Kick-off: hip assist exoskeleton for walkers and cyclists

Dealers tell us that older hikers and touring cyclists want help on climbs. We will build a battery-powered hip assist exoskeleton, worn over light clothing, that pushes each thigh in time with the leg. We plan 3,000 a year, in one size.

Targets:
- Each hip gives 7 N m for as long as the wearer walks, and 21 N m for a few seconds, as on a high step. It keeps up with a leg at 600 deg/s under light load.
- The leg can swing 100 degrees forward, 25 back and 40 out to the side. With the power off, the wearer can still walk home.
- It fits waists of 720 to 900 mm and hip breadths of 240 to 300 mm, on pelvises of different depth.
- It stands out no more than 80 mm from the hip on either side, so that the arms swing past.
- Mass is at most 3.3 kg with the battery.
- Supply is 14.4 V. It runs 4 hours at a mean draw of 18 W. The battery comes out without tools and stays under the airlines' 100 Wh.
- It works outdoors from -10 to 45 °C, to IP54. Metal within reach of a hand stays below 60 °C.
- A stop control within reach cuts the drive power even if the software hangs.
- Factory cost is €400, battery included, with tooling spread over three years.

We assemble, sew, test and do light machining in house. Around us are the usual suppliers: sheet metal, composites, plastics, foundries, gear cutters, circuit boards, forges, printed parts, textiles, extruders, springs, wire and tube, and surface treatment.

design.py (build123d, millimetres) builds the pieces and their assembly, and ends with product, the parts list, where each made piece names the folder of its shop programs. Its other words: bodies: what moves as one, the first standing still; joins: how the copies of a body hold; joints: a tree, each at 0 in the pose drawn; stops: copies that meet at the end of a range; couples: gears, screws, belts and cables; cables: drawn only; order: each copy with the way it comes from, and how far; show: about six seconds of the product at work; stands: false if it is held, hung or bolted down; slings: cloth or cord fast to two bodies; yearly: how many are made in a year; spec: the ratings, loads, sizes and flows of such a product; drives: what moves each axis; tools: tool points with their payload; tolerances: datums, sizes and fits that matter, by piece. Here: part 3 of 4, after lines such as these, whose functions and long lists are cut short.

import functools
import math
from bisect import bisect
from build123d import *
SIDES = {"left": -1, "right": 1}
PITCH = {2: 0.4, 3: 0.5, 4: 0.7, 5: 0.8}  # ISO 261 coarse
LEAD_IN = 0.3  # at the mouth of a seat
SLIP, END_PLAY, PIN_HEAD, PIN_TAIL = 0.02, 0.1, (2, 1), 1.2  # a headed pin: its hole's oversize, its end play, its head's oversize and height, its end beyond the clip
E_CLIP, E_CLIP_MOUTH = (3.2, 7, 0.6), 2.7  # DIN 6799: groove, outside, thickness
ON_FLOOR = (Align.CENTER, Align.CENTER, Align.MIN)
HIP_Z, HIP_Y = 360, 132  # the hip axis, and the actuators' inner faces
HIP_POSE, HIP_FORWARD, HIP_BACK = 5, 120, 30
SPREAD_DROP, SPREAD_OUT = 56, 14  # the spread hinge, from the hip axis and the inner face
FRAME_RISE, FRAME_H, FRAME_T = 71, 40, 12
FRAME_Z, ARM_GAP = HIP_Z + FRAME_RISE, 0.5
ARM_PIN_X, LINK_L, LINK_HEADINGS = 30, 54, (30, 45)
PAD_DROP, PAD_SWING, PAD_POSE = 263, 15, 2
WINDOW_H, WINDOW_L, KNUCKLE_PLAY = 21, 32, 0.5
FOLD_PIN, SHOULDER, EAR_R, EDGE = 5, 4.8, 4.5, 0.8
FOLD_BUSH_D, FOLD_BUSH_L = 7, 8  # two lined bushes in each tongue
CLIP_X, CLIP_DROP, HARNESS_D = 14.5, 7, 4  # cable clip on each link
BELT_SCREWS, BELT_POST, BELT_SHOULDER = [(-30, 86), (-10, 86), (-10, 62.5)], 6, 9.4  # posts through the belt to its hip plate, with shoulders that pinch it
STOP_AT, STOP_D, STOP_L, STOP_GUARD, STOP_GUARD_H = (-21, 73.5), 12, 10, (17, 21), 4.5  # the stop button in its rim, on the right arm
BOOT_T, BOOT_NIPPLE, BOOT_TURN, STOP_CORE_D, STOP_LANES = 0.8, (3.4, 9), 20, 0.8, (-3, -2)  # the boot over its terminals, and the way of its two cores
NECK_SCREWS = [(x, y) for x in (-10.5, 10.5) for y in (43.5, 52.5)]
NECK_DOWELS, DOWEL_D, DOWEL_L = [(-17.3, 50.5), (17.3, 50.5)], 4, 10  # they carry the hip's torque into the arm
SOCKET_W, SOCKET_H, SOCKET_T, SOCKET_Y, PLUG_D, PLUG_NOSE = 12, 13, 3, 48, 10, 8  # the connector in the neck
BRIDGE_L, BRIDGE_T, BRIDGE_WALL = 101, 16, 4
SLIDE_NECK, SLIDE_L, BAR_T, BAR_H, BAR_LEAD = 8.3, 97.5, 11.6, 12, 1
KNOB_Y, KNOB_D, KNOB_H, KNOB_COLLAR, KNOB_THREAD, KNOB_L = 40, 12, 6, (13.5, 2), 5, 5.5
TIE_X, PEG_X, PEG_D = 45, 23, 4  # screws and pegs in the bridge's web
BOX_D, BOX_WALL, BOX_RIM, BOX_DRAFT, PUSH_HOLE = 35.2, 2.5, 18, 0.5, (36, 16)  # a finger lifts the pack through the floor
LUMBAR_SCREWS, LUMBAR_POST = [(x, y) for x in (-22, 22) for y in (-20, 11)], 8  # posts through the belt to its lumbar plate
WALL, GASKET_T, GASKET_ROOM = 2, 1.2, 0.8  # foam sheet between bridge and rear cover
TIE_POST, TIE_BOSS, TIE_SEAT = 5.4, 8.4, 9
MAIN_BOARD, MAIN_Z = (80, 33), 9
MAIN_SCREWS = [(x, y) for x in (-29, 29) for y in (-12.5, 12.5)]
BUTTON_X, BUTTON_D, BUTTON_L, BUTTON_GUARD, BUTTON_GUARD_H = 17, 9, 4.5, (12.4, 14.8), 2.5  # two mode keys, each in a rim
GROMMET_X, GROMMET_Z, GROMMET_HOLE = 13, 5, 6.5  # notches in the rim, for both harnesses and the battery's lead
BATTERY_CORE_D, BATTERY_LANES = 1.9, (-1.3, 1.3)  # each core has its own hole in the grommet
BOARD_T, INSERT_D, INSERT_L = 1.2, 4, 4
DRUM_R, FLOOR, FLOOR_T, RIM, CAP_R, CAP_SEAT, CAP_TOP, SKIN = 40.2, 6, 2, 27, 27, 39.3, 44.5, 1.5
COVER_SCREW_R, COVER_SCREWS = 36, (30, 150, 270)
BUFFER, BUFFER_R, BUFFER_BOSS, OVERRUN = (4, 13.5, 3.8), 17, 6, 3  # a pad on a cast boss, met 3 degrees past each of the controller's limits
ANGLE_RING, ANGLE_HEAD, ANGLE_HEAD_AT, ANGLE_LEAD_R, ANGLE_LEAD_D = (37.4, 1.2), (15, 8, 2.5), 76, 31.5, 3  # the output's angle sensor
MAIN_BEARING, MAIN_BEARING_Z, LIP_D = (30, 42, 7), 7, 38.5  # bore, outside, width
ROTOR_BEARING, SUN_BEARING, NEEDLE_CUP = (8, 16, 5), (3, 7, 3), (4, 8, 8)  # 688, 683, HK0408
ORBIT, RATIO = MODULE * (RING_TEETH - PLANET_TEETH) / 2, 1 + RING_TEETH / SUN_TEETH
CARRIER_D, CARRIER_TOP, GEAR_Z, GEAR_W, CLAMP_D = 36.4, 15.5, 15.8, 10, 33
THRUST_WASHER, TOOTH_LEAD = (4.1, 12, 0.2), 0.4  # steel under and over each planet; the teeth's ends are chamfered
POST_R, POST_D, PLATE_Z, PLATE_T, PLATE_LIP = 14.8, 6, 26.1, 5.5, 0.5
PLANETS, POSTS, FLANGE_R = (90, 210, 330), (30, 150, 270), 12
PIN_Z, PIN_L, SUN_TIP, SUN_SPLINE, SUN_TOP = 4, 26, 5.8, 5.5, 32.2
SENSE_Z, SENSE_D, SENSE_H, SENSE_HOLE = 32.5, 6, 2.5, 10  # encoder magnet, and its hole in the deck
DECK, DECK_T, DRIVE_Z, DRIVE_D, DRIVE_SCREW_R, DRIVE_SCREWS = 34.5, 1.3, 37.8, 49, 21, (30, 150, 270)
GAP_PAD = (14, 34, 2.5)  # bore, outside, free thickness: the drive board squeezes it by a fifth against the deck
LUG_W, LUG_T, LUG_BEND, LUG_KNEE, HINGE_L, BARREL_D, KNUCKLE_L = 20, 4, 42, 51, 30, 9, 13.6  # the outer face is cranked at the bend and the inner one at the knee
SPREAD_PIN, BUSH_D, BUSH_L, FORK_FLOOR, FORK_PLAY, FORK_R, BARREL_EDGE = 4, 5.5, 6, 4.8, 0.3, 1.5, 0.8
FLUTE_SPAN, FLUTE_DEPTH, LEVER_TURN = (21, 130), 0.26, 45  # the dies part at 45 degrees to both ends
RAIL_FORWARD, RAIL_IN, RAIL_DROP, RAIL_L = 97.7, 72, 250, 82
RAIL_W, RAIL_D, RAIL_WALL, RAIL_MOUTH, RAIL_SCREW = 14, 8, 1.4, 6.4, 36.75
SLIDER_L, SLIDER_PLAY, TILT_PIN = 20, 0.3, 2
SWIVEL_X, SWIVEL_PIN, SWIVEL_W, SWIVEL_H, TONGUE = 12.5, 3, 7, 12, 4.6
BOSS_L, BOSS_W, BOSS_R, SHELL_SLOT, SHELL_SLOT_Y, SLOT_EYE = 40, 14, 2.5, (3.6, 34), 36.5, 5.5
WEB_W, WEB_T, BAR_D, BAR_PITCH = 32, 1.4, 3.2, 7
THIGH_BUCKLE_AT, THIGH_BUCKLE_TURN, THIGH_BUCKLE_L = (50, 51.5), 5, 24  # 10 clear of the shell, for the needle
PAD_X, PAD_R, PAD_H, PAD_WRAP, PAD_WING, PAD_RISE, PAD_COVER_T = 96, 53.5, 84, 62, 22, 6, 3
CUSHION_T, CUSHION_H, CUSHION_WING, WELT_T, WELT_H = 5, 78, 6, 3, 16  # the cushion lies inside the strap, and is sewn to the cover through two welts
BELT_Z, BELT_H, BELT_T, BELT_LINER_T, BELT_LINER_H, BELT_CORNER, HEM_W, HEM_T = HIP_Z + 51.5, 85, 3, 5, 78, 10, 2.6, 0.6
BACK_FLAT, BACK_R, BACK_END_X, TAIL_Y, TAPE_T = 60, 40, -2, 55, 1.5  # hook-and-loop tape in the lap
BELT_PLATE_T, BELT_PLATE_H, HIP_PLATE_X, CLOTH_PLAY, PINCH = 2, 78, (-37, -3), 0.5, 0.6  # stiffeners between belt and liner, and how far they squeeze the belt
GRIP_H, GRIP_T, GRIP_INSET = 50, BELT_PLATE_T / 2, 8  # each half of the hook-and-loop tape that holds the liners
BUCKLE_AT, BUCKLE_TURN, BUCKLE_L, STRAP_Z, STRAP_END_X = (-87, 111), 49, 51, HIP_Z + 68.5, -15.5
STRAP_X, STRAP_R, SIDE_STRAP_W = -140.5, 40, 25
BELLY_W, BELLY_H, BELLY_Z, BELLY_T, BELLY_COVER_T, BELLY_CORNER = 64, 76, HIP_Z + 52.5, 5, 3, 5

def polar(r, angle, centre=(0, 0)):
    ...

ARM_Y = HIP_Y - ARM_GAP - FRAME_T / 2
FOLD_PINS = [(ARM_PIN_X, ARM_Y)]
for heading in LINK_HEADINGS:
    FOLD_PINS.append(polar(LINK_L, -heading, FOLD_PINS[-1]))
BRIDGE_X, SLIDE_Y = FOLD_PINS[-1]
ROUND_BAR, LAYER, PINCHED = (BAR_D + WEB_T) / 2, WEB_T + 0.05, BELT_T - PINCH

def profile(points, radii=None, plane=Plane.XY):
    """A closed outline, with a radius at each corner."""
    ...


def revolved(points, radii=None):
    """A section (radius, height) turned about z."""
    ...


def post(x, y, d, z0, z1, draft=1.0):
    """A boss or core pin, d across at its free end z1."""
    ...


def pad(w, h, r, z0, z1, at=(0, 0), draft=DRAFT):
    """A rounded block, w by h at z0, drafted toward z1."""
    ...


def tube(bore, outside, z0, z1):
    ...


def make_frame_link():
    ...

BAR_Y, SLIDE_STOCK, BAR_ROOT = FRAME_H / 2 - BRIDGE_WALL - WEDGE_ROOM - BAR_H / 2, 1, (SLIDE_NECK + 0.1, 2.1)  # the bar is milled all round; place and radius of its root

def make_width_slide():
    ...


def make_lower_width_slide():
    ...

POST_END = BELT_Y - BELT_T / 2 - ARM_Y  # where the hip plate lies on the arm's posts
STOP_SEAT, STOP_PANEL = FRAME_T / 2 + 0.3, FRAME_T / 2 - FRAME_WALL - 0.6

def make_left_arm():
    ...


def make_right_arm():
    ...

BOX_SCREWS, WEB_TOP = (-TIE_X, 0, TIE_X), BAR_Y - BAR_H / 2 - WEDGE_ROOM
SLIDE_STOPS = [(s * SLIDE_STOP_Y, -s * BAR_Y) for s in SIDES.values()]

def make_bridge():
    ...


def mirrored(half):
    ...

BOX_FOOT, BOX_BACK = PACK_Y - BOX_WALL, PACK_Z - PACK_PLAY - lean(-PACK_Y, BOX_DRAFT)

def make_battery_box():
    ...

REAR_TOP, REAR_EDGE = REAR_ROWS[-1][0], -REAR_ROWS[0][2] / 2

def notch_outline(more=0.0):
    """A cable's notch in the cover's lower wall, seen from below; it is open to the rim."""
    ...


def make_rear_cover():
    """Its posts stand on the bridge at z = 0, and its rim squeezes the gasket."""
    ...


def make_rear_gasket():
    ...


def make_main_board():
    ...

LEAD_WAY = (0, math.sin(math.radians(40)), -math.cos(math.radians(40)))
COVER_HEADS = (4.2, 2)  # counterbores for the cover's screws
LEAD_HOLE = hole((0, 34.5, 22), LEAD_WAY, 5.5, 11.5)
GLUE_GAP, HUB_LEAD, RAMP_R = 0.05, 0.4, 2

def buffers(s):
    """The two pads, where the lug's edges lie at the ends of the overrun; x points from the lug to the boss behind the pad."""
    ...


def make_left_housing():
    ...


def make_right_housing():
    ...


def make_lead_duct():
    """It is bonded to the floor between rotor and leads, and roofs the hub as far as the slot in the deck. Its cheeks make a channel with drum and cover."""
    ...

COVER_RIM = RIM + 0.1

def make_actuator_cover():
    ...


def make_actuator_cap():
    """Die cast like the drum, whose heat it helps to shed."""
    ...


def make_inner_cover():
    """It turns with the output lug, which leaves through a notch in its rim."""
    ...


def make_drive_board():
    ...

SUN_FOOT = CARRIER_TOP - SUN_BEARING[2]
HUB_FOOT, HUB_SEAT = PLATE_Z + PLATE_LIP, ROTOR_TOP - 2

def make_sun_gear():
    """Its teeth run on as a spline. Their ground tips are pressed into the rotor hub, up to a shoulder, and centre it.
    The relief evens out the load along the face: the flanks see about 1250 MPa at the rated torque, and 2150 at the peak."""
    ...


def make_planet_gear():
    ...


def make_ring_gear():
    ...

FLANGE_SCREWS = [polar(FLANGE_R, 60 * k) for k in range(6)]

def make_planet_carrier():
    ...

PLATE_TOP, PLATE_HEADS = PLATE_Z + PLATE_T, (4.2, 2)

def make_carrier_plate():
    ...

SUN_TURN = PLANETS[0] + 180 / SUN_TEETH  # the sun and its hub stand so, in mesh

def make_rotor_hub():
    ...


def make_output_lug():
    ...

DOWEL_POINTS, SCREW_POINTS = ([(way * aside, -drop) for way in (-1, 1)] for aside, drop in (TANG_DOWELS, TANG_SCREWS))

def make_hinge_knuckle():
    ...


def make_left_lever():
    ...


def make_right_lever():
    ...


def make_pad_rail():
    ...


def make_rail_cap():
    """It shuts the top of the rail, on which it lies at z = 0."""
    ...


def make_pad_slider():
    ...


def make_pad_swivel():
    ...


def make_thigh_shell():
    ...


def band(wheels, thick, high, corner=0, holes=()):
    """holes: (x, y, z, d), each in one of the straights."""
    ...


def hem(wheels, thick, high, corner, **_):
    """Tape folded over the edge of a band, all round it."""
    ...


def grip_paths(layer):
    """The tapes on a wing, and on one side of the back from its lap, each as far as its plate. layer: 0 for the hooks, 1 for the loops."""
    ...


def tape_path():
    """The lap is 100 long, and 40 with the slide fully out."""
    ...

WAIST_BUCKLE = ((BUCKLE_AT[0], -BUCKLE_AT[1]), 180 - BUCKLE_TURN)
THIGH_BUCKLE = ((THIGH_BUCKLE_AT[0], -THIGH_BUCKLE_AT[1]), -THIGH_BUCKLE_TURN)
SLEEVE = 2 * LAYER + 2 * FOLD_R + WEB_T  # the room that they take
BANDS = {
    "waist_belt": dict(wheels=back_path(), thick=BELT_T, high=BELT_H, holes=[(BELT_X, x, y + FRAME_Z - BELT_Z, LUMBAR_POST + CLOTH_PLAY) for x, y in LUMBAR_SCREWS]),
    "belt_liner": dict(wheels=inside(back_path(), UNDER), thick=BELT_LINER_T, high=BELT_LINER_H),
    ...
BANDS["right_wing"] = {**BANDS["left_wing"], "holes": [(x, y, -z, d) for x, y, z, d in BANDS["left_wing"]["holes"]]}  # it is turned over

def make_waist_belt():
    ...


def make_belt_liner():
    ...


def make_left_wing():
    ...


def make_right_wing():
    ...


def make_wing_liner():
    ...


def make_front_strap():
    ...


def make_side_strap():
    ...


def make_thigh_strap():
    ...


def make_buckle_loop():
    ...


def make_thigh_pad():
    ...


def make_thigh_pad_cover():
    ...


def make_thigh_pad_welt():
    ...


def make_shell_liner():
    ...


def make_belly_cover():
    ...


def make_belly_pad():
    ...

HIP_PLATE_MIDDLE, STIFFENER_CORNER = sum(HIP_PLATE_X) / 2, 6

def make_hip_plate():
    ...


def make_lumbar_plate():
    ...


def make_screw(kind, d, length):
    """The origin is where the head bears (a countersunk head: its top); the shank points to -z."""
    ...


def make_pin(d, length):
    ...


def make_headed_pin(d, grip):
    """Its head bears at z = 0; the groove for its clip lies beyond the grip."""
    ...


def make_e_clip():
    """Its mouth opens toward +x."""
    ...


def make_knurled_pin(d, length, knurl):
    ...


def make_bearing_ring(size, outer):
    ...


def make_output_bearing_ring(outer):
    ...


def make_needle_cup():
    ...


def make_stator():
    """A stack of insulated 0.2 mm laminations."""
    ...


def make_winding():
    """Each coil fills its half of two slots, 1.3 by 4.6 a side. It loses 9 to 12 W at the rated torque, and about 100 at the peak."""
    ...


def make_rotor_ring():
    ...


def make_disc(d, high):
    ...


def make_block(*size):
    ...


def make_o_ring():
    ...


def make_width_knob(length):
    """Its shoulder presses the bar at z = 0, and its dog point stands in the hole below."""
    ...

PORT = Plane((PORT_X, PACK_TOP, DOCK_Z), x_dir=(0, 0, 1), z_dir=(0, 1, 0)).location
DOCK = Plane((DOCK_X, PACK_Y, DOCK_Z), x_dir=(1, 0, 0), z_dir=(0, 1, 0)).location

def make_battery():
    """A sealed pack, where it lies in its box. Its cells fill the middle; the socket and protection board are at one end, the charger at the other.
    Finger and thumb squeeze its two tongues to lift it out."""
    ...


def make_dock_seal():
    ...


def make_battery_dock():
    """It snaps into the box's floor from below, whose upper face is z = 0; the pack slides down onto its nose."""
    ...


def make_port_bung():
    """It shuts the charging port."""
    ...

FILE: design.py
def make_neck_socket():
    """Its flange is potted in the neck at z = 0; its nose stands in the arm."""
    with BuildPart() as socket:
        add(pad(SOCKET_W - 0.1, SOCKET_H - 0.1, 2.1, 0, SOCKET_T, draft=2))
        add(revolved([(0, 0), (PLUG_D / 2, 0), (PLUG_D / 2, LEAD_IN - SOCKET_T), (PLUG_D / 2 - LEAD_IN, -SOCKET_T), (0, -SOCKET_T)]))
        with Locations((0, 0, -SOCKET_T)):
            Cylinder(PLUG_NOSE / 2, 2 * SOCKET_T - 1, align=ON_FLOOR, mode=Mode.SUBTRACT)
    return socket.part


PLUG_L, PLUG_OUTLET, PLUG_TURN = 18.5, 10, 25  # from the socket's flange; its cable leaves along x, which points back and down into a drip loop


def make_neck_plug():
    with BuildPart() as plug:
        add(revolved([(0, SOCKET_T - 1), (PLUG_NOSE / 2 - LEAD_IN, SOCKET_T - 1), (PLUG_NOSE / 2, SOCKET_T - 1 - LEAD_IN), (PLUG_NOSE / 2, -SOCKET_T), (PLUG_D / 2, -SOCKET_T), (PLUG_D / 2, -PLUG_L), (0, -PLUG_L)], [0, 0, 0, 0, 0, 1]))
        with BuildSketch(Plane.YZ):
            with Locations((0, 3.5 - PLUG_L)):
                Circle(HARNESS_D / 2 + 1)
        extrude(amount=PLUG_OUTLET)
    return plug.part


def make_angle_head():
    """It lies under the floor at z = 0, facing the ring; its lead leaves through the floor in a spigot."""
    long, wide, thick = ANGLE_HEAD
    with BuildPart() as head:
        add(pad(long, wide, 1, 0, -thick, (LIP_D / 2 + long / 2, 0)))
        add(post(ANGLE_LEAD_R, 0, ANGLE_LEAD_D, 0, FLOOR_T, 0))
    return head.part


def make_button(d, length, cap, high):
    """It stands on its panel at z = 0."""
    return revolved([(0, -length), (d / 2, -length), (d / 2, 0), (d / 2 + 1, 0), (d / 2 + 0.7, 0.8), (cap / 2, 0.8), (cap / 2 - 0.1, high - 0.2), (0, high)])


def make_button_nut(d):
    with BuildPart() as nut:
        with BuildSketch():
            RegularPolygon(d / 2 + 1, 6, major_radius=False)
            Circle(d / 2, mode=Mode.SUBTRACT)
        extrude(amount=-1.5)
    return nut.part


def make_stop_boot():
    """It is filled with silicone and stretched over the stop button's terminals, up to the nut; both cores leave through its nipple, along -y."""
    r, end, (nipple, reach) = STOP_D / 2, STOP_SEAT - STOP_L, BOOT_NIPPLE
    with BuildPart() as boot:
        add(revolved([(0, end - BOOT_T), (r + BOOT_T, end - BOOT_T), (r + BOOT_T, STOP_PANEL - 1.5), (0, STOP_PANEL - 1.5)], [0, 0.5]))
        with BuildSketch(Plane.XZ):
            with Locations((0, sum(STOP_LANES) / 2)):
                Circle(nipple / 2)
        extrude(amount=reach)
        with BuildSketch(Plane.XZ):
            with Locations(*[(0, z) for z in STOP_LANES]):
                Circle(STOP_CORE_D / 2)
        extrude(amount=reach, mode=Mode.SUBTRACT)
        with Locations((0, 0, end)):
            Cylinder(r - 0.1, STOP_L, align=ON_FLOOR, mode=Mode.SUBTRACT)
    return boot.part


def make_grommet(d, lanes=(0,)):
    """It is moulded on its cable or cores, slides into a notch in the rim, and is squeezed there against the gasket."""
    with BuildPart() as grommet:
        for start, length, more in ((-1.2, 1.2, 1.2), (0, WALL + 0.2, 0.15), (WALL + 0.2, 1.2, 1.2)):
            extrude(Pos(0, start) * notch_outline(more), length, dir=(0, 1, 0))
        with Locations(*[Pos(x, 0, GROMMET_Z) * Rot(90, 0, 0) for x in lanes]):
            Cylinder(d / 2, 4 * WALL, mode=Mode.SUBTRACT)
    return grommet.part


def make_cable_clip():
    """A nylon P-clip; its foot lies on z = 0, and the cable runs along x."""
    r = HARNESS_D / 2 + 0.8
    with BuildPart() as clip:
        with BuildSketch(Plane.YZ):
            with Locations((-CLIP_DROP, r)):
                Circle(r)
            with Locations((-CLIP_DROP, 0)):
                Rectangle(CLIP_DROP + 3.5, 1.6, align=(Align.MIN, Align.MIN))
            with Locations((-CLIP_DROP, r)):
                Circle(HARNESS_D / 2 + 0.05, mode=Mode.SUBTRACT)
        extrude(amount=3.5, both=True)
        Hole(1.6)
    return clip.part


# Buckles lie along x from their fixed bar, with y upright and z outward.
def buckle_frame(outline, slots):
    with BuildPart() as frame:
        extrude(outline, BAR_D / 2, both=True)
        for x, high in slots:
            with BuildSketch():
                with Locations((x, 0)):
                    RectangleRounded(BAR_PITCH - BAR_D, high + 1.5, 0.5)
            extrude(amount=BAR_D, both=True, mode=Mode.SUBTRACT)
        for x, high in slots:  # the bars beside each slot are round
            with Locations((x, 0)):
                Box(BAR_PITCH + 0.01, high + 0.5, 2 * BAR_D, mode=Mode.SUBTRACT)
        for x, high in {(round(x + way * BAR_PITCH / 2, 2), high) for x, high in slots for way in (-1, 1)}:
            with Locations((x, 0)):
                Box(BAR_D + 0.2, high + 0.5, 2 * BAR_D, mode=Mode.SUBTRACT)
                Cylinder(BAR_D / 2 - 0.02, high + 2, rotation=(90, 0, 0))
    return frame.part


def buckle_tongue():
    """The hook's tongue, with the stud that the catch shuts on."""
    return pad(20, 12, 2, -0.6, 0.6, (28, 0), 0) + post(23, 0, 8, 0, 2.6, 0)


def buckle_window(near, far, wide, narrow):
    """The opening between a buckle's two struts, from its bar to its body."""
    with BuildPart() as cut:
        extrude(profile(mirrored([(near, -wide / 2), (far, -narrow / 2)])), BAR_D, both=True)
    return cut.part


def make_waist_buckle_catch():
    """Two struts carry its bar; the body has a round boss over the magnet, and a pull tab that opens it."""
    with BuildPart() as catch:
        add(buckle_frame(profile(mirrored([(-BAR_D / 2, -17.5), (5, -17.5), (15, -11.5), (37, -11.5)]), [1.5, 4, 3, 0, 0, 3, 4, 1.5]), [(BAR_PITCH / 2, SIDE_STRAP_W)]))
        add(buckle_window(BAR_PITCH / 2, 9.5, SIDE_STRAP_W, 17), mode=Mode.SUBTRACT)
        add(pad(25, 20, 4, 1, 3.6, (23.5, 0), 25))
        add(post(21.5, 0, 14, 3, 4.6, 30))
        add(post(32.5, 0, 2.5, 3, 5, 10))
        add(Pos(32.5, 0) * Rot(0, 0, 12) * pad(5, 17, 2.2, 3.4, 5.4, (0, 9.5), 15))
        add(buckle_tongue(), mode=Mode.SUBTRACT)
    return catch.part


def make_waist_buckle_hook():
    end = BUCKLE_L + BAR_PITCH + BAR_D / 2
    outline = profile(mirrored([(37, -11.5), (BUCKLE_L - 6.5, -21), (end, -21)]), [0, 3, 3, 3, 3, 0])
    with BuildPart() as hook:
        add(buckle_frame(outline, [(BUCKLE_L + way * BAR_PITCH / 2, WEB_W) for way in (-1, 1)]))
        add(buckle_tongue())
    return hook.part


def make_thigh_buckle_catch():
    with BuildPart() as catch:
        add(buckle_frame(profile(mirrored([(-BAR_D / 2, -19.5), (14, -19.5)]), [1.5, 0, 0, 1.5]), [(BAR_PITCH / 2, WEB_W)]))
        add(pad(5, 30, 1.5, 1, 3, (11.3, 0), 20))
    return catch.part


def make_thigh_buckle_hook():
    outline = profile(mirrored([(14, -19.5), (THIGH_BUCKLE_L + BAR_PITCH + BAR_D / 2, -19.5)]), [0, 1.5, 1.5, 0])
    return buckle_frame(outline, [(THIGH_BUCKLE_L + way * BAR_PITCH / 2, WEB_W) for way in (-1, 1)])


# ---- Where things are; s is -1 on the left and 1 on the right

def upright(point, heading, s, z):
    """x along a level heading (given for the left side), z outward; y is up on the left and down on the right."""
    c, n = polar(1, heading)
    return Plane((point[0], s * abs(point[1]), z), x_dir=(c, -s * n, 0), z_dir=(n, s * c, 0)).location


def hub(s):
    return Plane((0, s * HIP_Y, HIP_Z), x_dir=(-s, 0, 0), z_dir=(0, s, 0)).location


def output(s):
    return hub(s) * Rot(0, 0, -s * HIP_POSE)


def gears(s):
    return output(s) * Rot(0, 0, PLANETS[0])


def planet(s, a):
    return output(s) * Rot(0, 0, a) * Pos(ORBIT, 0, GEAR_Z)


def spread(s):
    return output(s) * Pos(0, -SPREAD_DROP, SPREAD_OUT)


def knuckle(s):
    return spread(s) * Rot(0, -90, 0)


def rail(s):
    return spread(s) * Plane((s * (RAIL_FORWARD - RAIL_D / 2), -RAIL_DROP, -RAIL_IN), x_dir=(-s, 0, 0), z_dir=(0, 1, 0)).location


def slider(s):
    return rail(s) * Pos(0, 0, RAIL_DROP - PAD_DROP)


def cuff(s):
    return slider(s) * Rot(0, PAD_POSE, 0)


def arm(s):
    return hub(s) * Pos(0, 0, -ARM_GAP - FRAME_T / 2)


def link(s, k):
    return upright(FOLD_PINS[k], (*LINK_HEADINGS, 90)[k], s, FRAME_Z)


def front_pin(s):
    """Where the head of the front fold pin bears."""
    return Pos(ARM_PIN_X, s * ARM_Y, FRAME_Z + FRAME_H / 2)


def spread_pin(s):
    """Its head is at the front."""
    return spread(s) * Rot(0, 90 * s, 0) * Pos(0, 0, HINGE_L / 2)


def in_groove(grip):
    """The place of a headed pin's clip, which is pushed on from -x."""
    return Pos(0, 0, -grip - END_PLAY - E_CLIP[2] - 0.025)


def clip(s, k):
    return link(s, k) * Pos(CLIP_X, 0, -FRAME_T / 2) * (Rot(180, 0, 0) if s > 0 else Rot(0, 180, 0))


def on_posts(s, x, y):
    """On the ends of the arm's posts, with z toward the wearer."""
    return arm(s) * Pos(-s * x, y, POST_END) * Rot(0, 180, 0)


def neck_plug(s):
    return hub(s) * Pos(0, SOCKET_Y, FLOOR) * Rot(0, 0, 90 + s * (90 + PLUG_TURN))


def angle_head(s):
    return hub(s) * Pos(0, 0, FLOOR) * Rot(0, 0, 90 + s * (90 - ANGLE_HEAD_AT))


def waist_buckle(s):
    return upright(*WAIST_BUCKLE, s, STRAP_Z) * Rot(180, 0, 0)


def thigh_buckle(s, way):
    return cuff(s) * upright(*THIGH_BUCKLE, way, 0)


def flipped(way):
    return Rot(180 * (way > 0), 0, 0)


BOTH, OVER = tuple(SIDES.values()), Rot(180, 0, 0)
BRIDGE = Plane((BRIDGE_X, 0, FRAME_Z), x_dir=(0, 1, 0), z_dir=(1, 0, 0)).location
REAR = BRIDGE * Pos(0, 0, BRIDGE_T / 2)
BOX = BRIDGE * Pos(0, 0, -BRIDGE_T / 2) * Rot(0, 180, 0)
STOP = arm(1) * Pos(-STOP_AT[0], STOP_AT[1])
BOOT = STOP * Rot(0, 0, -BOOT_TURN)
MAIN = REAR * Pos(0, 0, MAIN_Z + BOARD_T) * OVER
BELLY = Plane((STRAP_X, 0, BELLY_Z), x_dir=(0, 1, 0), z_dir=(1, 0, 0)).location
BELT = Pos(0, 0, BELT_Z)
KNOB_LENGTHS = (KNOB_L, KNOB_L + 2 * BAR_Y)

if __name__ == "__main__":
    frame_link, fold_pin, fold_bush = make_frame_link(), make_pin(FOLD_PIN, FRAME_H), tube(FOLD_PIN + 0.03, FOLD_BUSH_D, -FOLD_BUSH_L / 2, FOLD_BUSH_L / 2)
    front_fold_pin, hinge_pin, e_clip = make_headed_pin(FOLD_PIN, FRAME_H), make_headed_pin(SPREAD_PIN, HINGE_L), make_e_clip()
    cable_clip, grommet, insert = make_cable_clip(), make_grommet(HARNESS_D), tube(3, INSERT_D, -INSERT_L, 0)
    mode_button, button_nut = make_button(BUTTON_D, BUTTON_L, 7.2, 1.5), make_button_nut(BUTTON_D)
    neck_socket, plug, lead_sleeve, lead_duct = make_neck_socket(), make_neck_plug(), tube(LEAD_HOLE["d"] - 0.8, LEAD_HOLE["d"], 5, 11), make_lead_duct()
    cover, cap, inner_cover, lug = make_actuator_cover(), make_actuator_cap(), make_inner_cover(), make_output_lug()
    carrier, plate, sun, planet_gear, ring_gear, rotor_hub = make_planet_carrier(), make_carrier_plate(), make_sun_gear(), make_planet_gear(), make_ring_gear(), make_rotor_hub()

    stator, winding, rotor_ring, drive_board, o_ring, needle_cup = make_stator(), make_winding(), make_rotor_ring(), make_drive_board(), make_o_ring(), make_needle_cup()
    output_outer, output_inner = make_output_bearing_ring(True), make_output_bearing_ring(False)
    rotor_outer, rotor_inner, sun_outer, sun_inner = (make_bearing_ring(size, outer) for size in (ROTOR_BEARING, SUN_BEARING) for outer in (True, False))
    planet_pin, dowel, buffer, gap_pad = make_pin(NEEDLE_CUP[0], PIN_L), make_pin(DOWEL_D, DOWEL_L), make_block(*BUFFER), tube(*GAP_PAD[:2], DECK + DECK_T, DECK + DECK_T + GAP_PAD[2])
    thrust_washer, encoder_magnet = tube(*THRUST_WASHER[:2], 0, THRUST_WASHER[2]), make_disc(SENSE_D, SENSE_H)
    angle_ring, head = tube(CLAMP_D + 0.1, ANGLE_RING[0], 0, ANGLE_RING[1]), make_angle_head()
    hinge_knuckle, spread_bush = make_hinge_knuckle(), tube(SPREAD_PIN + 0.03, BUSH_D, -BUSH_L / 2, BUSH_L / 2)
    pad_rail, pad_slider, pad_swivel, thigh_shell, tilt_pin, swivel_pin = make_pad_rail(), make_pad_slider(), make_pad_swivel(), make_thigh_shell(), make_pin(TILT_PIN, 10), make_knurled_pin(SWIVEL_PIN, BOSS_L, 12)
    rail_cap, shell_liner, buckle_loop, thigh_strap, thigh_pad, side_strap = make_rail_cap(), make_shell_liner(), make_buckle_loop(), make_thigh_strap(), make_thigh_pad(), make_side_strap()
    hip_plate, wing_liner, wing_hem, belt_tape = make_hip_plate(), make_wing_liner(), hem(**BANDS["left_wing"]), band(tape_path(), TAPE_T, BELT_LINER_H)
    pad_cover, pad_welt, pad_hem = make_thigh_pad_cover(), make_thigh_pad_welt(), hem(**BANDS["thigh_pad_cover"])
    wing_hooks, back_hooks, wing_loops, back_loops = (band(path, GRIP_T, GRIP_H) for layer in (0, 1) for path in grip_paths(layer))
    waist_catch, waist_hook, thigh_catch, thigh_hook = make_waist_buckle_catch(), make_waist_buckle_hook(), make_thigh_buckle_catch(), make_thigh_buckle_hook()
    m2x4, m2x8, m2x20, m3x3, m3x6 = (make_screw("cap", *size) for size in ((2, 4), (2, 8), (2, 20), (3, 3), (3, 6)))
    sunk_m3x6, sunk_m3x10, sunk_m3x12, sunk_m4x10 = (make_screw("sunk", *size) for size in ((3, 6), (3, 10), (3, 12), (4, 10)))
    button_m3x6, button_m3x16, button_m4x16, tapping = make_screw("button", 3, 6), make_screw("button", 3, 16), make_screw("button", 4, 16), make_screw("pan", 2.2, 6.5)
    assembly = Compound(children=[
        BRIDGE * make_bridge(),  # Bridge-1
        BOX * make_battery_box(),  # Battery box-1
        *[BOX * Pos(x, 0, BOX_BACK - 0.1) * sunk_m3x10 for x in BOX_SCREWS],  # Box screw
        BOX * make_battery(),  # Battery-1
        BOX * DOCK * make_battery_dock(),  # Battery dock-1
        BOX * DOCK * make_dock_seal(),  # Dock seal-1
        BOX * PORT * make_port_bung(),  # Port bung-1
        *[BOX * Pos(x, y, BOX_D + PINCHED) * insert for x, y in LUMBAR_SCREWS],  # Insert
        REAR * make_rear_gasket(),  # Rear gasket-1
        REAR * make_rear_cover(),  # Rear cover-1
        *[REAR * Pos(s * TIE_X, 0, TIE_SEAT) * button_m3x16 for s in BOTH],  # Tie screw
        MAIN * make_main_board(),  # Main board-1
        *[MAIN * Pos(x, y, BOARD_T) * tapping for x, y in MAIN_SCREWS],  # Main board screw
        *[REAR * Pos(s * BUTTON_X, 0, REAR_TOP) * mode_button for s in BOTH],  # Mode button
        *[REAR * Pos(s * BUTTON_X, 0, REAR_TOP - WALL) * button_nut for s in BOTH],  # Button nut
        *[REAR * Pos(s * GROMMET_X, REAR_EDGE) * grommet for s in BOTH],  # Grommet
        REAR * Pos(0, REAR_EDGE) * make_grommet(BATTERY_CORE_D, BATTERY_LANES),  # Battery grommet-1
        STOP * Pos(0, 0, STOP_SEAT) * make_button(STOP_D, STOP_L, 11.5, 3),  # Stop button-1
        STOP * Pos(0, 0, STOP_PANEL) * make_button_nut(STOP_D),  # Stop button nut-1
        BOOT * make_stop_boot(),  # Stop button boot-1
        link(-1, 2) * make_width_slide(),  # Width slide-1
        link(1, 2) * make_lower_width_slide(),  # Lower width slide-1
        *[REAR * Pos(x, y) * m3x3 for x, y in SLIDE_STOPS],  # Slide stop screw
        BRIDGE * Pos(-KNOB_Y, BAR_Y + BAR_H / 2) * Rot(-90, 0, 0) * make_width_knob(KNOB_LENGTHS[0]),  # Width knob-1
        BRIDGE * Pos(KNOB_Y, BAR_H / 2 - BAR_Y) * Rot(-90, 0, 0) * make_width_knob(KNOB_LENGTHS[1]),  # Long width knob-1
        *[link(s, k) * frame_link for s in BOTH for k in (0, 1)],  # Frame link
        *[Pos(x, s * y, FRAME_Z - FRAME_H / 2) * fold_pin for s in BOTH for x, y in FOLD_PINS[1:]],  # Fold pin
        *[front_pin(s) * front_fold_pin for s in BOTH],  # Front fold pin
        *[front_pin(s) * Rot(0, 0, -90 * s) * in_groove(FRAME_H) * e_clip for s in BOTH],  # Fold pin clip
        *[link(s, k) * Rot(90, 0, 0) * Pos(0, 0, way * (WINDOW_H - FOLD_BUSH_L - 1.2) / 2) * fold_bush for s in BOTH for k in (0, 1, 2) for way in BOTH],  # Fold bush
        *[clip(s, k) * cable_clip for s in BOTH for k in (0, 1)],  # Cable clip
        *[clip(s, k) * Pos(0, 0, 1.6) * button_m3x6 for s in BOTH for k in (0, 1)],  # Clip screw
        arm(-1) * make_left_arm(),  # Left arm-1
        arm(1) * make_right_arm(),  # Right arm-1
        *[arm(s) * Pos(x, y, FRAME_T / 2) * OVER * button_m4x16 for s in BOTH for x, y in NECK_SCREWS],  # Neck screw
        *[hub(s) * Pos(0, SOCKET_Y, FLOOR) * neck_socket for s in BOTH],  # Neck socket
        *[neck_plug(s) * plug for s in BOTH],  # Neck plug
        *[hub(s) * Pos(x, y, FLOOR - DOWEL_L / 2) * dowel for s in BOTH for x, y in NECK_DOWELS],  # Neck dowel
        hub(-1) * make_left_housing(),  # Left actuator housing-1
        hub(1) * make_right_housing(),  # Right actuator housing-1
        *[hub(s) * Pos(0, 0, GLUE_GAP) * lead_duct for s in BOTH],  # Lead duct
        *[hub(s) * Plane(LEAD_HOLE["at"], z_dir=LEAD_WAY).location * lead_sleeve for s in BOTH],  # Lead sleeve
        *[hub(s) * cover for s in BOTH],  # Actuator cover
        *[hub(s) * cap for s in BOTH],  # Actuator cap
        *[hub(s) * Pos(0, 0, COVER_RIM - 0.45) * o_ring for s in BOTH],  # Cover seal
        *[hub(s) * Pos(*polar(COVER_SCREW_R, a), FLOOR + COVER_HEADS[1]) * OVER * m2x20 for s in BOTH for a in COVER_SCREWS],  # Cover screw
        *[hub(s) * gap_pad for s in BOTH],  # Thermal pad
        *[hub(s) * Pos(0, 0, DRIVE_Z) * drive_board for s in BOTH],  # Drive board
        *[hub(s) * Pos(*polar(DRIVE_SCREW_R, a), DRIVE_Z + BOARD_T) * m2x4 for s in BOTH for a in DRIVE_SCREWS],  # Drive board screw
        *[hub(s) * stator for s in BOTH],  # Motor stator
        *[hub(s) * winding for s in BOTH],  # Motor winding
        *[hub(s) * rotor_ring for s in BOTH],  # Motor rotor
        *[angle_head(s) * head for s in BOTH],  # Angle sensor
        *[output(s) * Rot(0, 0, SUN_TURN) * rotor_hub for s in BOTH],  # Rotor hub
        *[output(s) * Rot(0, 0, SUN_TURN) * sun for s in BOTH],  # Sun gear
        *[hub(s) * Pos(0, 0, SENSE_Z) * encoder_magnet for s in BOTH],  # Encoder magnet
        *[gears(s) * ring_gear for s in BOTH],  # Ring gear
        *[planet(s, a) * planet_gear for s in BOTH for a in PLANETS],  # Planet gear
        *[planet(s, a) * Pos(0, 0, (GEAR_W - NEEDLE_CUP[2]) / 2) * needle_cup for s in BOTH for a in PLANETS],  # Needle bearing
        *[output(s) * Pos(*polar(ORBIT, a), z) * thrust_washer for s in BOTH for z in (CARRIER_TOP, PLATE_Z - THRUST_WASHER[2]) for a in PLANETS],  # Thrust washer
        *[output(s) * Pos(*polar(ORBIT, a), PIN_Z) * planet_pin for s in BOTH for a in PLANETS],  # Planet pin
        *[output(s) * carrier for s in BOTH],  # Planet carrier
        *[output(s) * plate for s in BOTH],  # Carrier plate
        *[output(s) * Pos(*polar(POST_R, a), PLATE_TOP - PLATE_HEADS[1]) * m2x8 for s in BOTH for a in POSTS],  # Plate screw
        *[hub(s) * Pos(0, 0, MAIN_BEARING_Z) * output_outer for s in BOTH],  # Output bearing outer ring
        *[hub(s) * Pos(0, 0, MAIN_BEARING_Z) * output_inner for s in BOTH],  # Output bearing inner ring
        *[hub(s) * Pos(0, 0, HUB_FOOT) * rotor_outer for s in BOTH],  # Rotor bearing outer ring
        *[hub(s) * Pos(0, 0, HUB_FOOT) * rotor_inner for s in BOTH],  # Rotor bearing inner ring
        *[hub(s) * Pos(0, 0, SUN_FOOT) * sun_outer for s in BOTH],  # Sun bearing outer ring
        *[hub(s) * Pos(0, 0, SUN_FOOT) * sun_inner for s in BOTH],  # Sun bearing inner ring
        *[hub(s) * place * OVER * buffer for s in BOTH for place in buffers(s)],  # Hip stop buffer
        *[output(s) * lug for s in BOTH],  # Output lug
        *[output(s) * Pos(x, y, SKIN) * OVER * sunk_m3x12 for s in BOTH for x, y in FLANGE_SCREWS],  # Lug screw
        *[output(s) * Pos(0, 0, SKIN + LUG_T) * angle_ring for s in BOTH],  # Angle ring
        *[output(s) * inner_cover for s in BOTH],  # Inner cover
        *[knuckle(s) * Pos(0, 0, way * (KNUCKLE_L + FORK_PLAY + BUSH_L + 0.4) / 2) * spread_bush for s in BOTH for way in BOTH],  # Spread bush
        *[spread_pin(s) * hinge_pin for s in BOTH],  # Spread pin
        *[spread_pin(s) * Rot(0, 0, 90 - 90 * s) * in_groove(HINGE_L) * e_clip for s in BOTH],  # Spread pin clip
        *[knuckle(s) * hinge_knuckle for s in BOTH],  # Hinge knuckle
        *[spread(s) * Pos(x, y, -BARREL_D / 2) * OVER * sunk_m4x10 for s in BOTH for x, y in SCREW_POINTS],  # Knuckle screw
        *[spread(s) * Pos(x, y, -BARREL_D / 2) * dowel for s in BOTH for x, y in DOWEL_POINTS],  # Knuckle dowel
        spread(-1) * Rot(0, -LEVER_TURN, 0) * make_left_lever(),  # Left lever-1
        spread(1) * Rot(0, LEVER_TURN, 0) * make_right_lever(),  # Right lever-1
        *[rail(s) * pad_rail for s in BOTH],  # Pad rail
        *[rail(s) * Pos(RAIL_WALL - RAIL_D / 2, 0, way * RAIL_SCREW) * Rot(0, 90, 0) * m3x6 for s in BOTH for way in BOTH],  # Rail screw
        *[rail(s) * Pos(0, 0, RAIL_L / 2) * rail_cap for s in BOTH],  # Rail cap
        *[slider(s) * pad_slider for s in BOTH],  # Pad slider
        *[slider(s) * Rot(90, 0, 0) * Pos(0, 0, -5) * tilt_pin for s in BOTH],  # Tilt pin
        *[cuff(s) * pad_swivel for s in BOTH],  # Pad swivel
        *[cuff(s) * Pos(SWIVEL_X, 0, -BOSS_L / 2) * swivel_pin for s in BOTH],  # Swivel pin
        *[cuff(s) * thigh_shell for s in BOTH],  # Thigh shell
        *[cuff(s) * shell_liner for s in BOTH],  # Shell liner
        *[cuff(s) * flipped(way) * buckle_loop for s in BOTH for way in BOTH],  # Buckle loop
        *[thigh_buckle(s, way) * thigh_catch for s in BOTH for way in BOTH],  # Thigh buckle catch
        *[thigh_buckle(s, way) * thigh_hook for s in BOTH for way in BOTH],  # Thigh buckle hook
        *[cuff(s) * thigh_strap for s in BOTH],  # Thigh strap
        *[cuff(s) * Pos(0, 0, PAD_RISE) * thigh_pad for s in BOTH],  # Thigh pad
        *[cuff(s) * Pos(0, 0, PAD_RISE + way * (CUSHION_H - WELT_H) / 2) * pad_welt for s in BOTH for way in BOTH],  # Thigh pad welt
        *[cuff(s) * Pos(0, 0, PAD_RISE) * pad_cover for s in BOTH],  # Thigh pad cover
        *[cuff(s) * Pos(0, 0, PAD_RISE) * pad_hem for s in BOTH],  # Thigh pad binding
        BELT * make_waist_belt(),  # Waist belt-1
        BOX * Pos(0, BELT_Z - FRAME_Z, BOX_D + PINCHED) * make_lumbar_plate(),  # Lumbar plate-1
        *[BOX * Pos(x, y, BOX_D + PINCHED + BELT_PLATE_T) * sunk_m3x6 for x, y in LUMBAR_SCREWS],  # Lumbar screw
        *[BELT * flipped(s) * back_hooks for s in BOTH],  # Back hook tape
        *[BELT * flipped(s) * back_loops for s in BOTH],  # Back loop tape
        BELT * make_belt_liner(),  # Belt liner-1
        BELT * make_left_wing(),  # Left belt wing-1
        BELT * OVER * make_right_wing(),  # Right belt wing-1
        *[BELT * flipped(s) * wing_hem for s in BOTH],  # Wing binding
        *[BELT * flipped(s) * belt_tape for s in BOTH],  # Belt tape
        *[on_posts(s, HIP_PLATE_MIDDLE, BELT_Z - HIP_Z) * hip_plate for s in BOTH],  # Hip plate
        *[on_posts(s, x, y) * Pos(0, 0, BELT_PLATE_T) * sunk_m3x10 for s in BOTH for x, y in BELT_SCREWS],  # Belt screw
        *[BELT * flipped(s) * wing_hooks for s in BOTH],  # Wing hook tape
        *[BELT * flipped(s) * wing_loops for s in BOTH],  # Wing loop tape
        *[BELT * flipped(s) * wing_liner for s in BOTH],  # Wing liner
        *[Pos(0, 0, STRAP_Z) * flipped(s) * side_strap for s in BOTH],  # Side strap
        *[waist_buckle(s) * waist_catch for s in BOTH],  # Waist buckle catch
        *[waist_buckle(s) * waist_hook for s in BOTH],  # Waist buckle hook
        Pos(0, 0, STRAP_Z) * make_front_strap(),  # Front strap-1
        BELLY * Pos(0, 0, SLEEVE - WEB_T / 2) * make_belly_pad(),  # Belly pad-1
        Pos(STRAP_X, 0, BELLY_Z) * Rot(90, 0, 0) * make_belly_cover(),  # Belly cover-1
    ])


# ---- The product

def copies(name, i=None, each=1):
    """The copies of a piece on one side (i: 0 left, 1 right)."""
    return [f"{name}-{i * each + k + 1}" for k in range(each)]


def at(place, *point):
    return [round(v, 3) for v in (place * Pos(*point)).position]


def way(place, *vector):
    return [round(v, 5) for v in (place * Pos(*vector)).position - place.position]


def made(folder, material, finish, **more):
    return {"folder": folder, "material": material, "finish": finish, **more}


def bought(name, material, finish, grams, **more):
    return {"bought": name, "material": material, "finish": finish, "grams": grams, **more}


def button_thread(male, d, start, end):
    return [{"male": male, "d": d, "pitch": 0.75, "from": [0, 0, start], "to": [0, 0, end]}]


def width_knob(length, grams):
    return bought(f"knurled thumb screw M5 x {length} with a 2.5 dog point, head 12 x 6, with a nylon locking patch", "stainless steel 303", "#55565a paint", grams,
                  threads=[{"male": True, "d": KNOB_THREAD, "pitch": PITCH[KNOB_THREAD], "from": [0, 0, 0], "to": [0, 0, length]}])


CAST, ALLOY, GEAR_STEEL, GREY, BLACK, CLOTH = "aluminium A380", "aluminium 7075-T6", "case-hardening steel 16MnCr5", "#6b6d70 paint", "#1b1b1d plastic", "#1d1d1f fabric"
MOTOR = "frameless outer rotor torque motor 67 x 14, bore 46, 36 slots, 42 poles, 0.8 N m, 2.4 N m peak, 14.4 V, with thermistor"
HIP_RATED, HIP_PEAK = (round(torque * RATIO * 0.9) for torque in (0.8, 2.4))  # N m, through a stage of 90%
OUTPUT_BEARING = "thin section bearing 30 x 42 x 7, four-point, sealed, 2.9 kN"
WAIST_CLASP, THIGH_CLASP = "magnetic buckle with ladder adjuster, 32 mm", "hook buckle with ladder adjuster, 32 mm"
HARD_GREY, WING_GRIP, BACK_GRIP = "#6b6d70 anodised aluminium", "hook-and-loop tape 50 x 90, both halves, to sew", "hook-and-loop tape 50 x 50, both halves, to sew"
LINED = "steel strip with sintered bronze and PTFE lining"
pieces = {
    "Bridge": made("bridge", "aluminium 6061-T6", GREY),
    "Width slide": made("width_slide", ALLOY, HARD_GREY),
    "Lower width slide": made("lower_width_slide", ALLOY, HARD_GREY),
    "Frame link": made("frame_link", "aluminium 6061-T6", GREY),
    "Left arm": made("left_arm", CAST, GREY),
    "Right arm": made("right_arm", CAST, GREY),
    "Battery box": made("battery_box", "PA6-GF30 V0", BLACK),
    "Rear cover": made("rear_cover", "PC-ABS V0", BLACK),
    "Rear gasket": made("rear_gasket", "foam", "black foam"),  # closed-cell, self-adhesive
    "Main board": made("main_board", "FR4", "green"),
    "Left actuator housing": made("left_housing", CAST, "#808285 paint"),
    "Right actuator housing": made("right_housing", CAST, "#808285 paint"),
    "Lead duct": made("lead_duct", "PA6-GF30 V0", BLACK),
    "Actuator cover": made("actuator_cover", CAST, "#b4b6b9 paint"),
    "Actuator cap": made("actuator_cap", CAST, "#8a8c8f paint"),
    "Inner cover": made("inner_cover", "PC-ABS", BLACK),
    "Drive board": made("drive_board", "FR4", "green"),
    "Rotor hub": made("rotor_hub", CAST, "aluminium"),
    "Sun gear": made("sun_gear", GEAR_STEEL, "steel"),
    "Planet gear": made("planet_gear", GEAR_STEEL, "steel"),
    "Ring gear": made("ring_gear", "alloy steel 42CrMo4", "steel"),
    "Planet carrier": made("planet_carrier", ALLOY, "aluminium"),
    "Carrier plate": made("carrier_plate", ALLOY, "aluminium"),
    "Output lug": made("output_lug", ALLOY, "#4a4b4e anodised aluminium"),
    "Hinge knuckle": made("hinge_knuckle", "stainless steel 420", "blackened steel"),
    "Left lever": made("left_lever", ALLOY, "#19191b paint"),
    "Right lever": made("right_lever", ALLOY, "#19191b paint"),
    "Pad rail": made("pad_rail", "aluminium 6063-T6", "#4a4b4e anodised aluminium"),
    "Rail cap": made("rail_cap", "PC-ABS", "#4a4b4e plastic"),
    "Pad slider": made("pad_slider", "acetal (POM)", BLACK),
    "Pad swivel": made("pad_swivel", "zinc", "#2b2b2d paint"),
    "Thigh shell": made("thigh_shell", "PA6-GF30", "#2b2b2d plastic"),
    "Shell liner": made("shell_liner", "foam", "black foam"),
    "Buckle loop": made("buckle_loop", "fabric", "#38383a fabric"),
    "Thigh strap": made("thigh_strap", "fabric", "#38383a fabric"),
    "Thigh pad": made("thigh_pad", "fabric", CLOTH),
    "Thigh pad welt": made("thigh_pad_welt", "fabric", CLOTH),
    "Thigh pad cover": made("thigh_pad_cover", "fabric", CLOTH),
    "Waist belt": made("waist_belt", "fabric", "#28282a fabric"),
    "Belt liner": made("belt_liner", "fabric", CLOTH),
    "Left belt wing": made("left_wing", "fabric", "#28282a fabric"),
    "Right belt wing": made("right_wing", "fabric", "#28282a fabric"),
    "Wing liner": made("wing_liner", "fabric", CLOTH),
    "Lumbar plate": made("lumbar_plate", "aluminium 5052-H32", "black anodised aluminium"),
    "Hip plate": made("hip_plate", "aluminium 5052-H32", "black anodised aluminium"),
    "Side strap": made("side_strap", "fabric", "#38383a fabric"),
    "Front strap": made("front_strap", "fabric", "#505052 fabric"),
    "Belly pad": made("belly_pad", "fabric", CLOTH),
    "Belly cover": made("belly_cover", "fabric", "#28282a fabric"),
    "Battery": bought("sealed slide-in lithium-ion battery pack, 4S pouch cells, 14.4 V 5 Ah 72 Wh, 25 A, with protection, thermistor and USB-C charger", "PC-ABS", BLACK, 360),
    "Battery dock": bought("sealed snap-in two-pole docking plug, keyed, 30 A, with a groove for its seal and potted 1.3 mm2 leads", "PA6", BLACK, 4),
    "Dock seal": bought("silicone connector seal 4.5 x 9.5, 1 x 1.4 section", "silicone", "black rubber", 0.05),
    "Port bung": bought("silicone bung for a USB-C port", "silicone", "black rubber", 0.2),
    "Neck socket": bought("sealed keyed socket, 2 poles of 15 A and 2 signal poles, flange 12 x 13, with leads", "PA6", BLACK, 2),
    "Neck plug": bought("sealed keyed right-angle plug, 2 poles of 15 A and 2 signal poles, moulded on its cable", "PA6", BLACK, 3),
    "Lead sleeve": bought("silicone sleeve 4.7 x 5.5, 6 long", "silicone", "black rubber", 0.05),
    "Belt tape": bought("hook-and-loop tape 78 wide, to sew", "fabric", CLOTH, 4),
    **{f"{on} {half} tape": bought(tape, "fabric", CLOTH, grams) for on, tape, grams in (("Wing", WING_GRIP, 1.4), ("Back", BACK_GRIP, 0.8)) for half in ("hook", "loop")},
    "Wing binding": bought("woven edge binding tape 10 x 0.6", "fabric", "#3c3c3e fabric", 2),
    "Thigh pad binding": bought("woven edge binding tape 10 x 0.6, black", "fabric", "#28282a fabric", 1.3),
    "Stop button": bought("sealed push button M12 x 0.75, latching, 0.5 A, IP67, with potted leads", "plastic", "#b3261e plastic", 3, threads=button_thread(True, STOP_D, -1.5, -STOP_L)),
    "Stop button boot": bought("silicone terminal boot for an M12 button, with a nipple for two cores", "silicone", "black rubber", 0.4),
    "Stop button nut": bought("panel nut M12 x 0.75, 14 across flats", "brass", "nickel", 0.7, threads=button_thread(False, STOP_D, 0, -1.5)),
    "Mode button": bought("sealed low push button M9 x 0.75, momentary, 0.5 A", "plastic", "#3a3a3c plastic", 1.5, threads=button_thread(True, BUTTON_D, -WALL + 0.5, -BUTTON_L)),
    "Button nut": bought("panel nut M9 x 0.75, 11 across flats", "brass", "nickel", 0.5, threads=button_thread(False, BUTTON_D, 0, -1.5)),
    "Grommet": bought("rubber strain relief grommet for a 6.5 mm notch in a 2 mm wall, on a 4 mm cable", "rubber EPDM", "black rubber", 0.3),
    "Battery grommet": bought("rubber strain relief grommet for a 6.5 mm notch in a 2 mm wall, on two 1.9 mm cores", "rubber EPDM", "black rubber", 0.35),
    "Width knob": width_knob(KNOB_LENGTHS[0], 6.6),
    "Long width knob": width_knob(KNOB_LENGTHS[1], 9.5),
    "Cable clip": bought("nylon P-clip 4 mm, 7 wide, M3", "PA6", BLACK, 0.2),
    "Motor stator": bought(MOTOR, "laminated silicon steel", "steel", 77),
    "Motor winding": bought(MOTOR, "copper, varnished", "copper", 55),
    "Motor rotor": bought(MOTOR, "steel ring with neodymium magnets", "nickel", 56),
    "Angle sensor": bought("potted off-axis magnetic angle sensor, absolute, 3.3 V, PWM output, with leads", "epoxy", BLACK, 0.8),
    "Angle ring": bought("two-pole bonded magnet ring 33.1 x 37.4 x 1.2", "bonded neodymium", "#2b2b2d paint", 1.7),
    "Thermal pad": bought("thermal gap pad ring 34 x 14 x 2.5, 3 W/mK, 30 Shore 00", "silicone", "#7f9fc0 rubber", 5),
    "Output bearing outer ring": bought(OUTPUT_BEARING, "bearing steel", "ground steel", 12),
    "Output bearing inner ring": bought(OUTPUT_BEARING, "bearing steel", "ground steel", 13),
    "Needle bearing": bought("drawn cup needle bearing HK0408, 4 x 8 x 8", "bearing steel", "steel", 1.6),
    "Thrust washer": bought("hardened shim washer 4.1 x 12 x 0.2", "spring steel", "steel", 0.16),
    "Planet pin": bought("hardened dowel pin 4 m6 x 26, steel, ISO 8734", "bearing steel", "ground steel", 2.5),
    "Fold pin": bought("hardened dowel pin 5 m6 x 40, stainless, ISO 8734", "stainless steel 420", "stainless steel", 6.1),
    "Front fold pin": bought("hardened headed pin 5 h7 x 40 with a groove for a 3.2 E-clip, stainless", "stainless steel 420", "stainless steel", 6.6),
    "Fold bush": bought("PTFE-lined plain bush 5 x 7 x 8", LINED, "tin-plated steel", 1.1),
    "Swivel pin": bought("knurled pin 3 x 40 for plastics, stainless, knurl 12 long", "stainless steel 303", "stainless steel", 2.2),
    "Spread pin": bought("hardened headed pin 4 h7 x 30 with a groove for a 3.2 E-clip, stainless", "stainless steel 420", "stainless steel", 3.3),
    "Spread bush": bought("PTFE-lined plain bush 4 x 5.5 x 6", LINED, "tin-plated steel", 0.5),
    "Hip stop buffer": bought("polyurethane buffer pad 13.5 x 3.8 x 4, 95 Shore A", "TPU", "black rubber", 0.25),
    "Waist buckle catch": bought(WAIST_CLASP, "PA6-GF30", "#3c3c3e plastic", 11),
    "Waist buckle hook": bought(WAIST_CLASP, "PA6-GF30", "#3c3c3e plastic", 5),
    "Thigh buckle catch": bought(THIGH_CLASP, "acetal (POM)", "#2b2b2d plastic", 2.2),
    "Thigh buckle hook": bought(THIGH_CLASP, "acetal (POM)", "#2b2b2d plastic", 1.8),
    "Knuckle screw": {"bought": "ISO10642 M4x10", "finish": "#2b2b2d paint"},
    **{name: {"bought": size} for name, size in {
        "Rotor bearing outer ring": "BEARING 688", "Rotor bearing inner ring": "BEARING 688", "Sun bearing outer ring": "BEARING 683", "Sun bearing inner ring": "BEARING 683",
        "Encoder magnet": "MAGNET 6x2.5", "Cover seal": "ORING 76x1", "Insert": "INSERT M3x4"}.items()},
    **{name: {"bought": size, "finish": "stainless steel"} for name, size in {
        "Slide stop screw": "ISO4762 M3x3", "Neck dowel": "ISO2338 4x10", "Knuckle dowel": "ISO2338 4x10", "Tilt pin": "ISO2338 2x10", "Fold pin clip": "DIN6799 3.2", "Spread pin clip": "DIN6799 3.2",
        "Tie screw": "ISO7380 M3x16", "Box screw": "ISO10642 M3x10", "Main board screw": "TAPPING 2.2x6.5", "Clip screw": "ISO7380 M3x6", "Neck screw": "ISO7380 M4x16",
        "Cover screw": "ISO4762 M2x20", "Drive board screw": "ISO4762 M2x4", "Plate screw": "ISO4762 M2x8", "Lug screw": "ISO10642 M3x12",
        "Rail screw": "ISO4762 M3x6", "Belt screw": "ISO10642 M3x10", "Lumbar screw": "ISO10642 M3x6"}.items()},
}

# Screws into metal take medium thread lock, which also seals the cover's and the lug's holes; those through plastics have a nylon patch instead.
# Each gear stage takes 1.5 g of tacky synthetic EP grease, NLGI 2, which the ring gear and the carrier plate keep in.
bodies = {"frame": ["Bridge-1"]}
BACK_TAPES = [*copies("Belt tape", 0, 2), *copies("Back hook tape", 0, 2)]
# Loops and side straps are wound round the bars of buckles and shells and stitched to themselves; there is no knot, and no stitch goes through plastic
# Belly pad and cover are sewn to each other as a sleeve, in which the strap's tails slide
# Cap and inner cover sit in a bead of silicone, which is cut to open them; the cap's conducts heat, 1.5 W/mK.
joins = [*[[insert, "Battery box-1", "press"] for insert in copies("Insert", 0, 4)], ["Battery-1", "Battery box-1", "snap"], ["Battery dock-1", "Battery box-1", "snap"], ["Port bung-1", "Battery-1", "press"],
         ["Rear gasket-1", "Bridge-1", "glue"], *[[tape, "Waist belt-1", "sew"] for tape in BACK_TAPES], *[[tape, "Belt liner-1", "sew"] for tape in copies("Back loop tape", 0, 2)],
         ["Lumbar plate-1", "Waist belt-1", "glue"], ["Stop button boot-1", "Stop button-1", "press"],
         ["Belly pad-1", "Front strap-1", "sew"], ["Front strap-1", "Waist buckle hook-1", "tie"], ["Belly cover-1", "Belly pad-1", "sew"]]
joints, stops, couples, drives, cables, frame_steps, hip_steps, leg_steps, soft_steps, liner_steps = ([] for _ in range(10))


def put(names, toward=None, travel=30, **more):
    return {"put": [names] if isinstance(names, str) else names, **({"from": toward, "travel": travel} if toward else {}), **more}


REARWARD, FORWARD = [1, 0, 0], [-1, 0, 0]
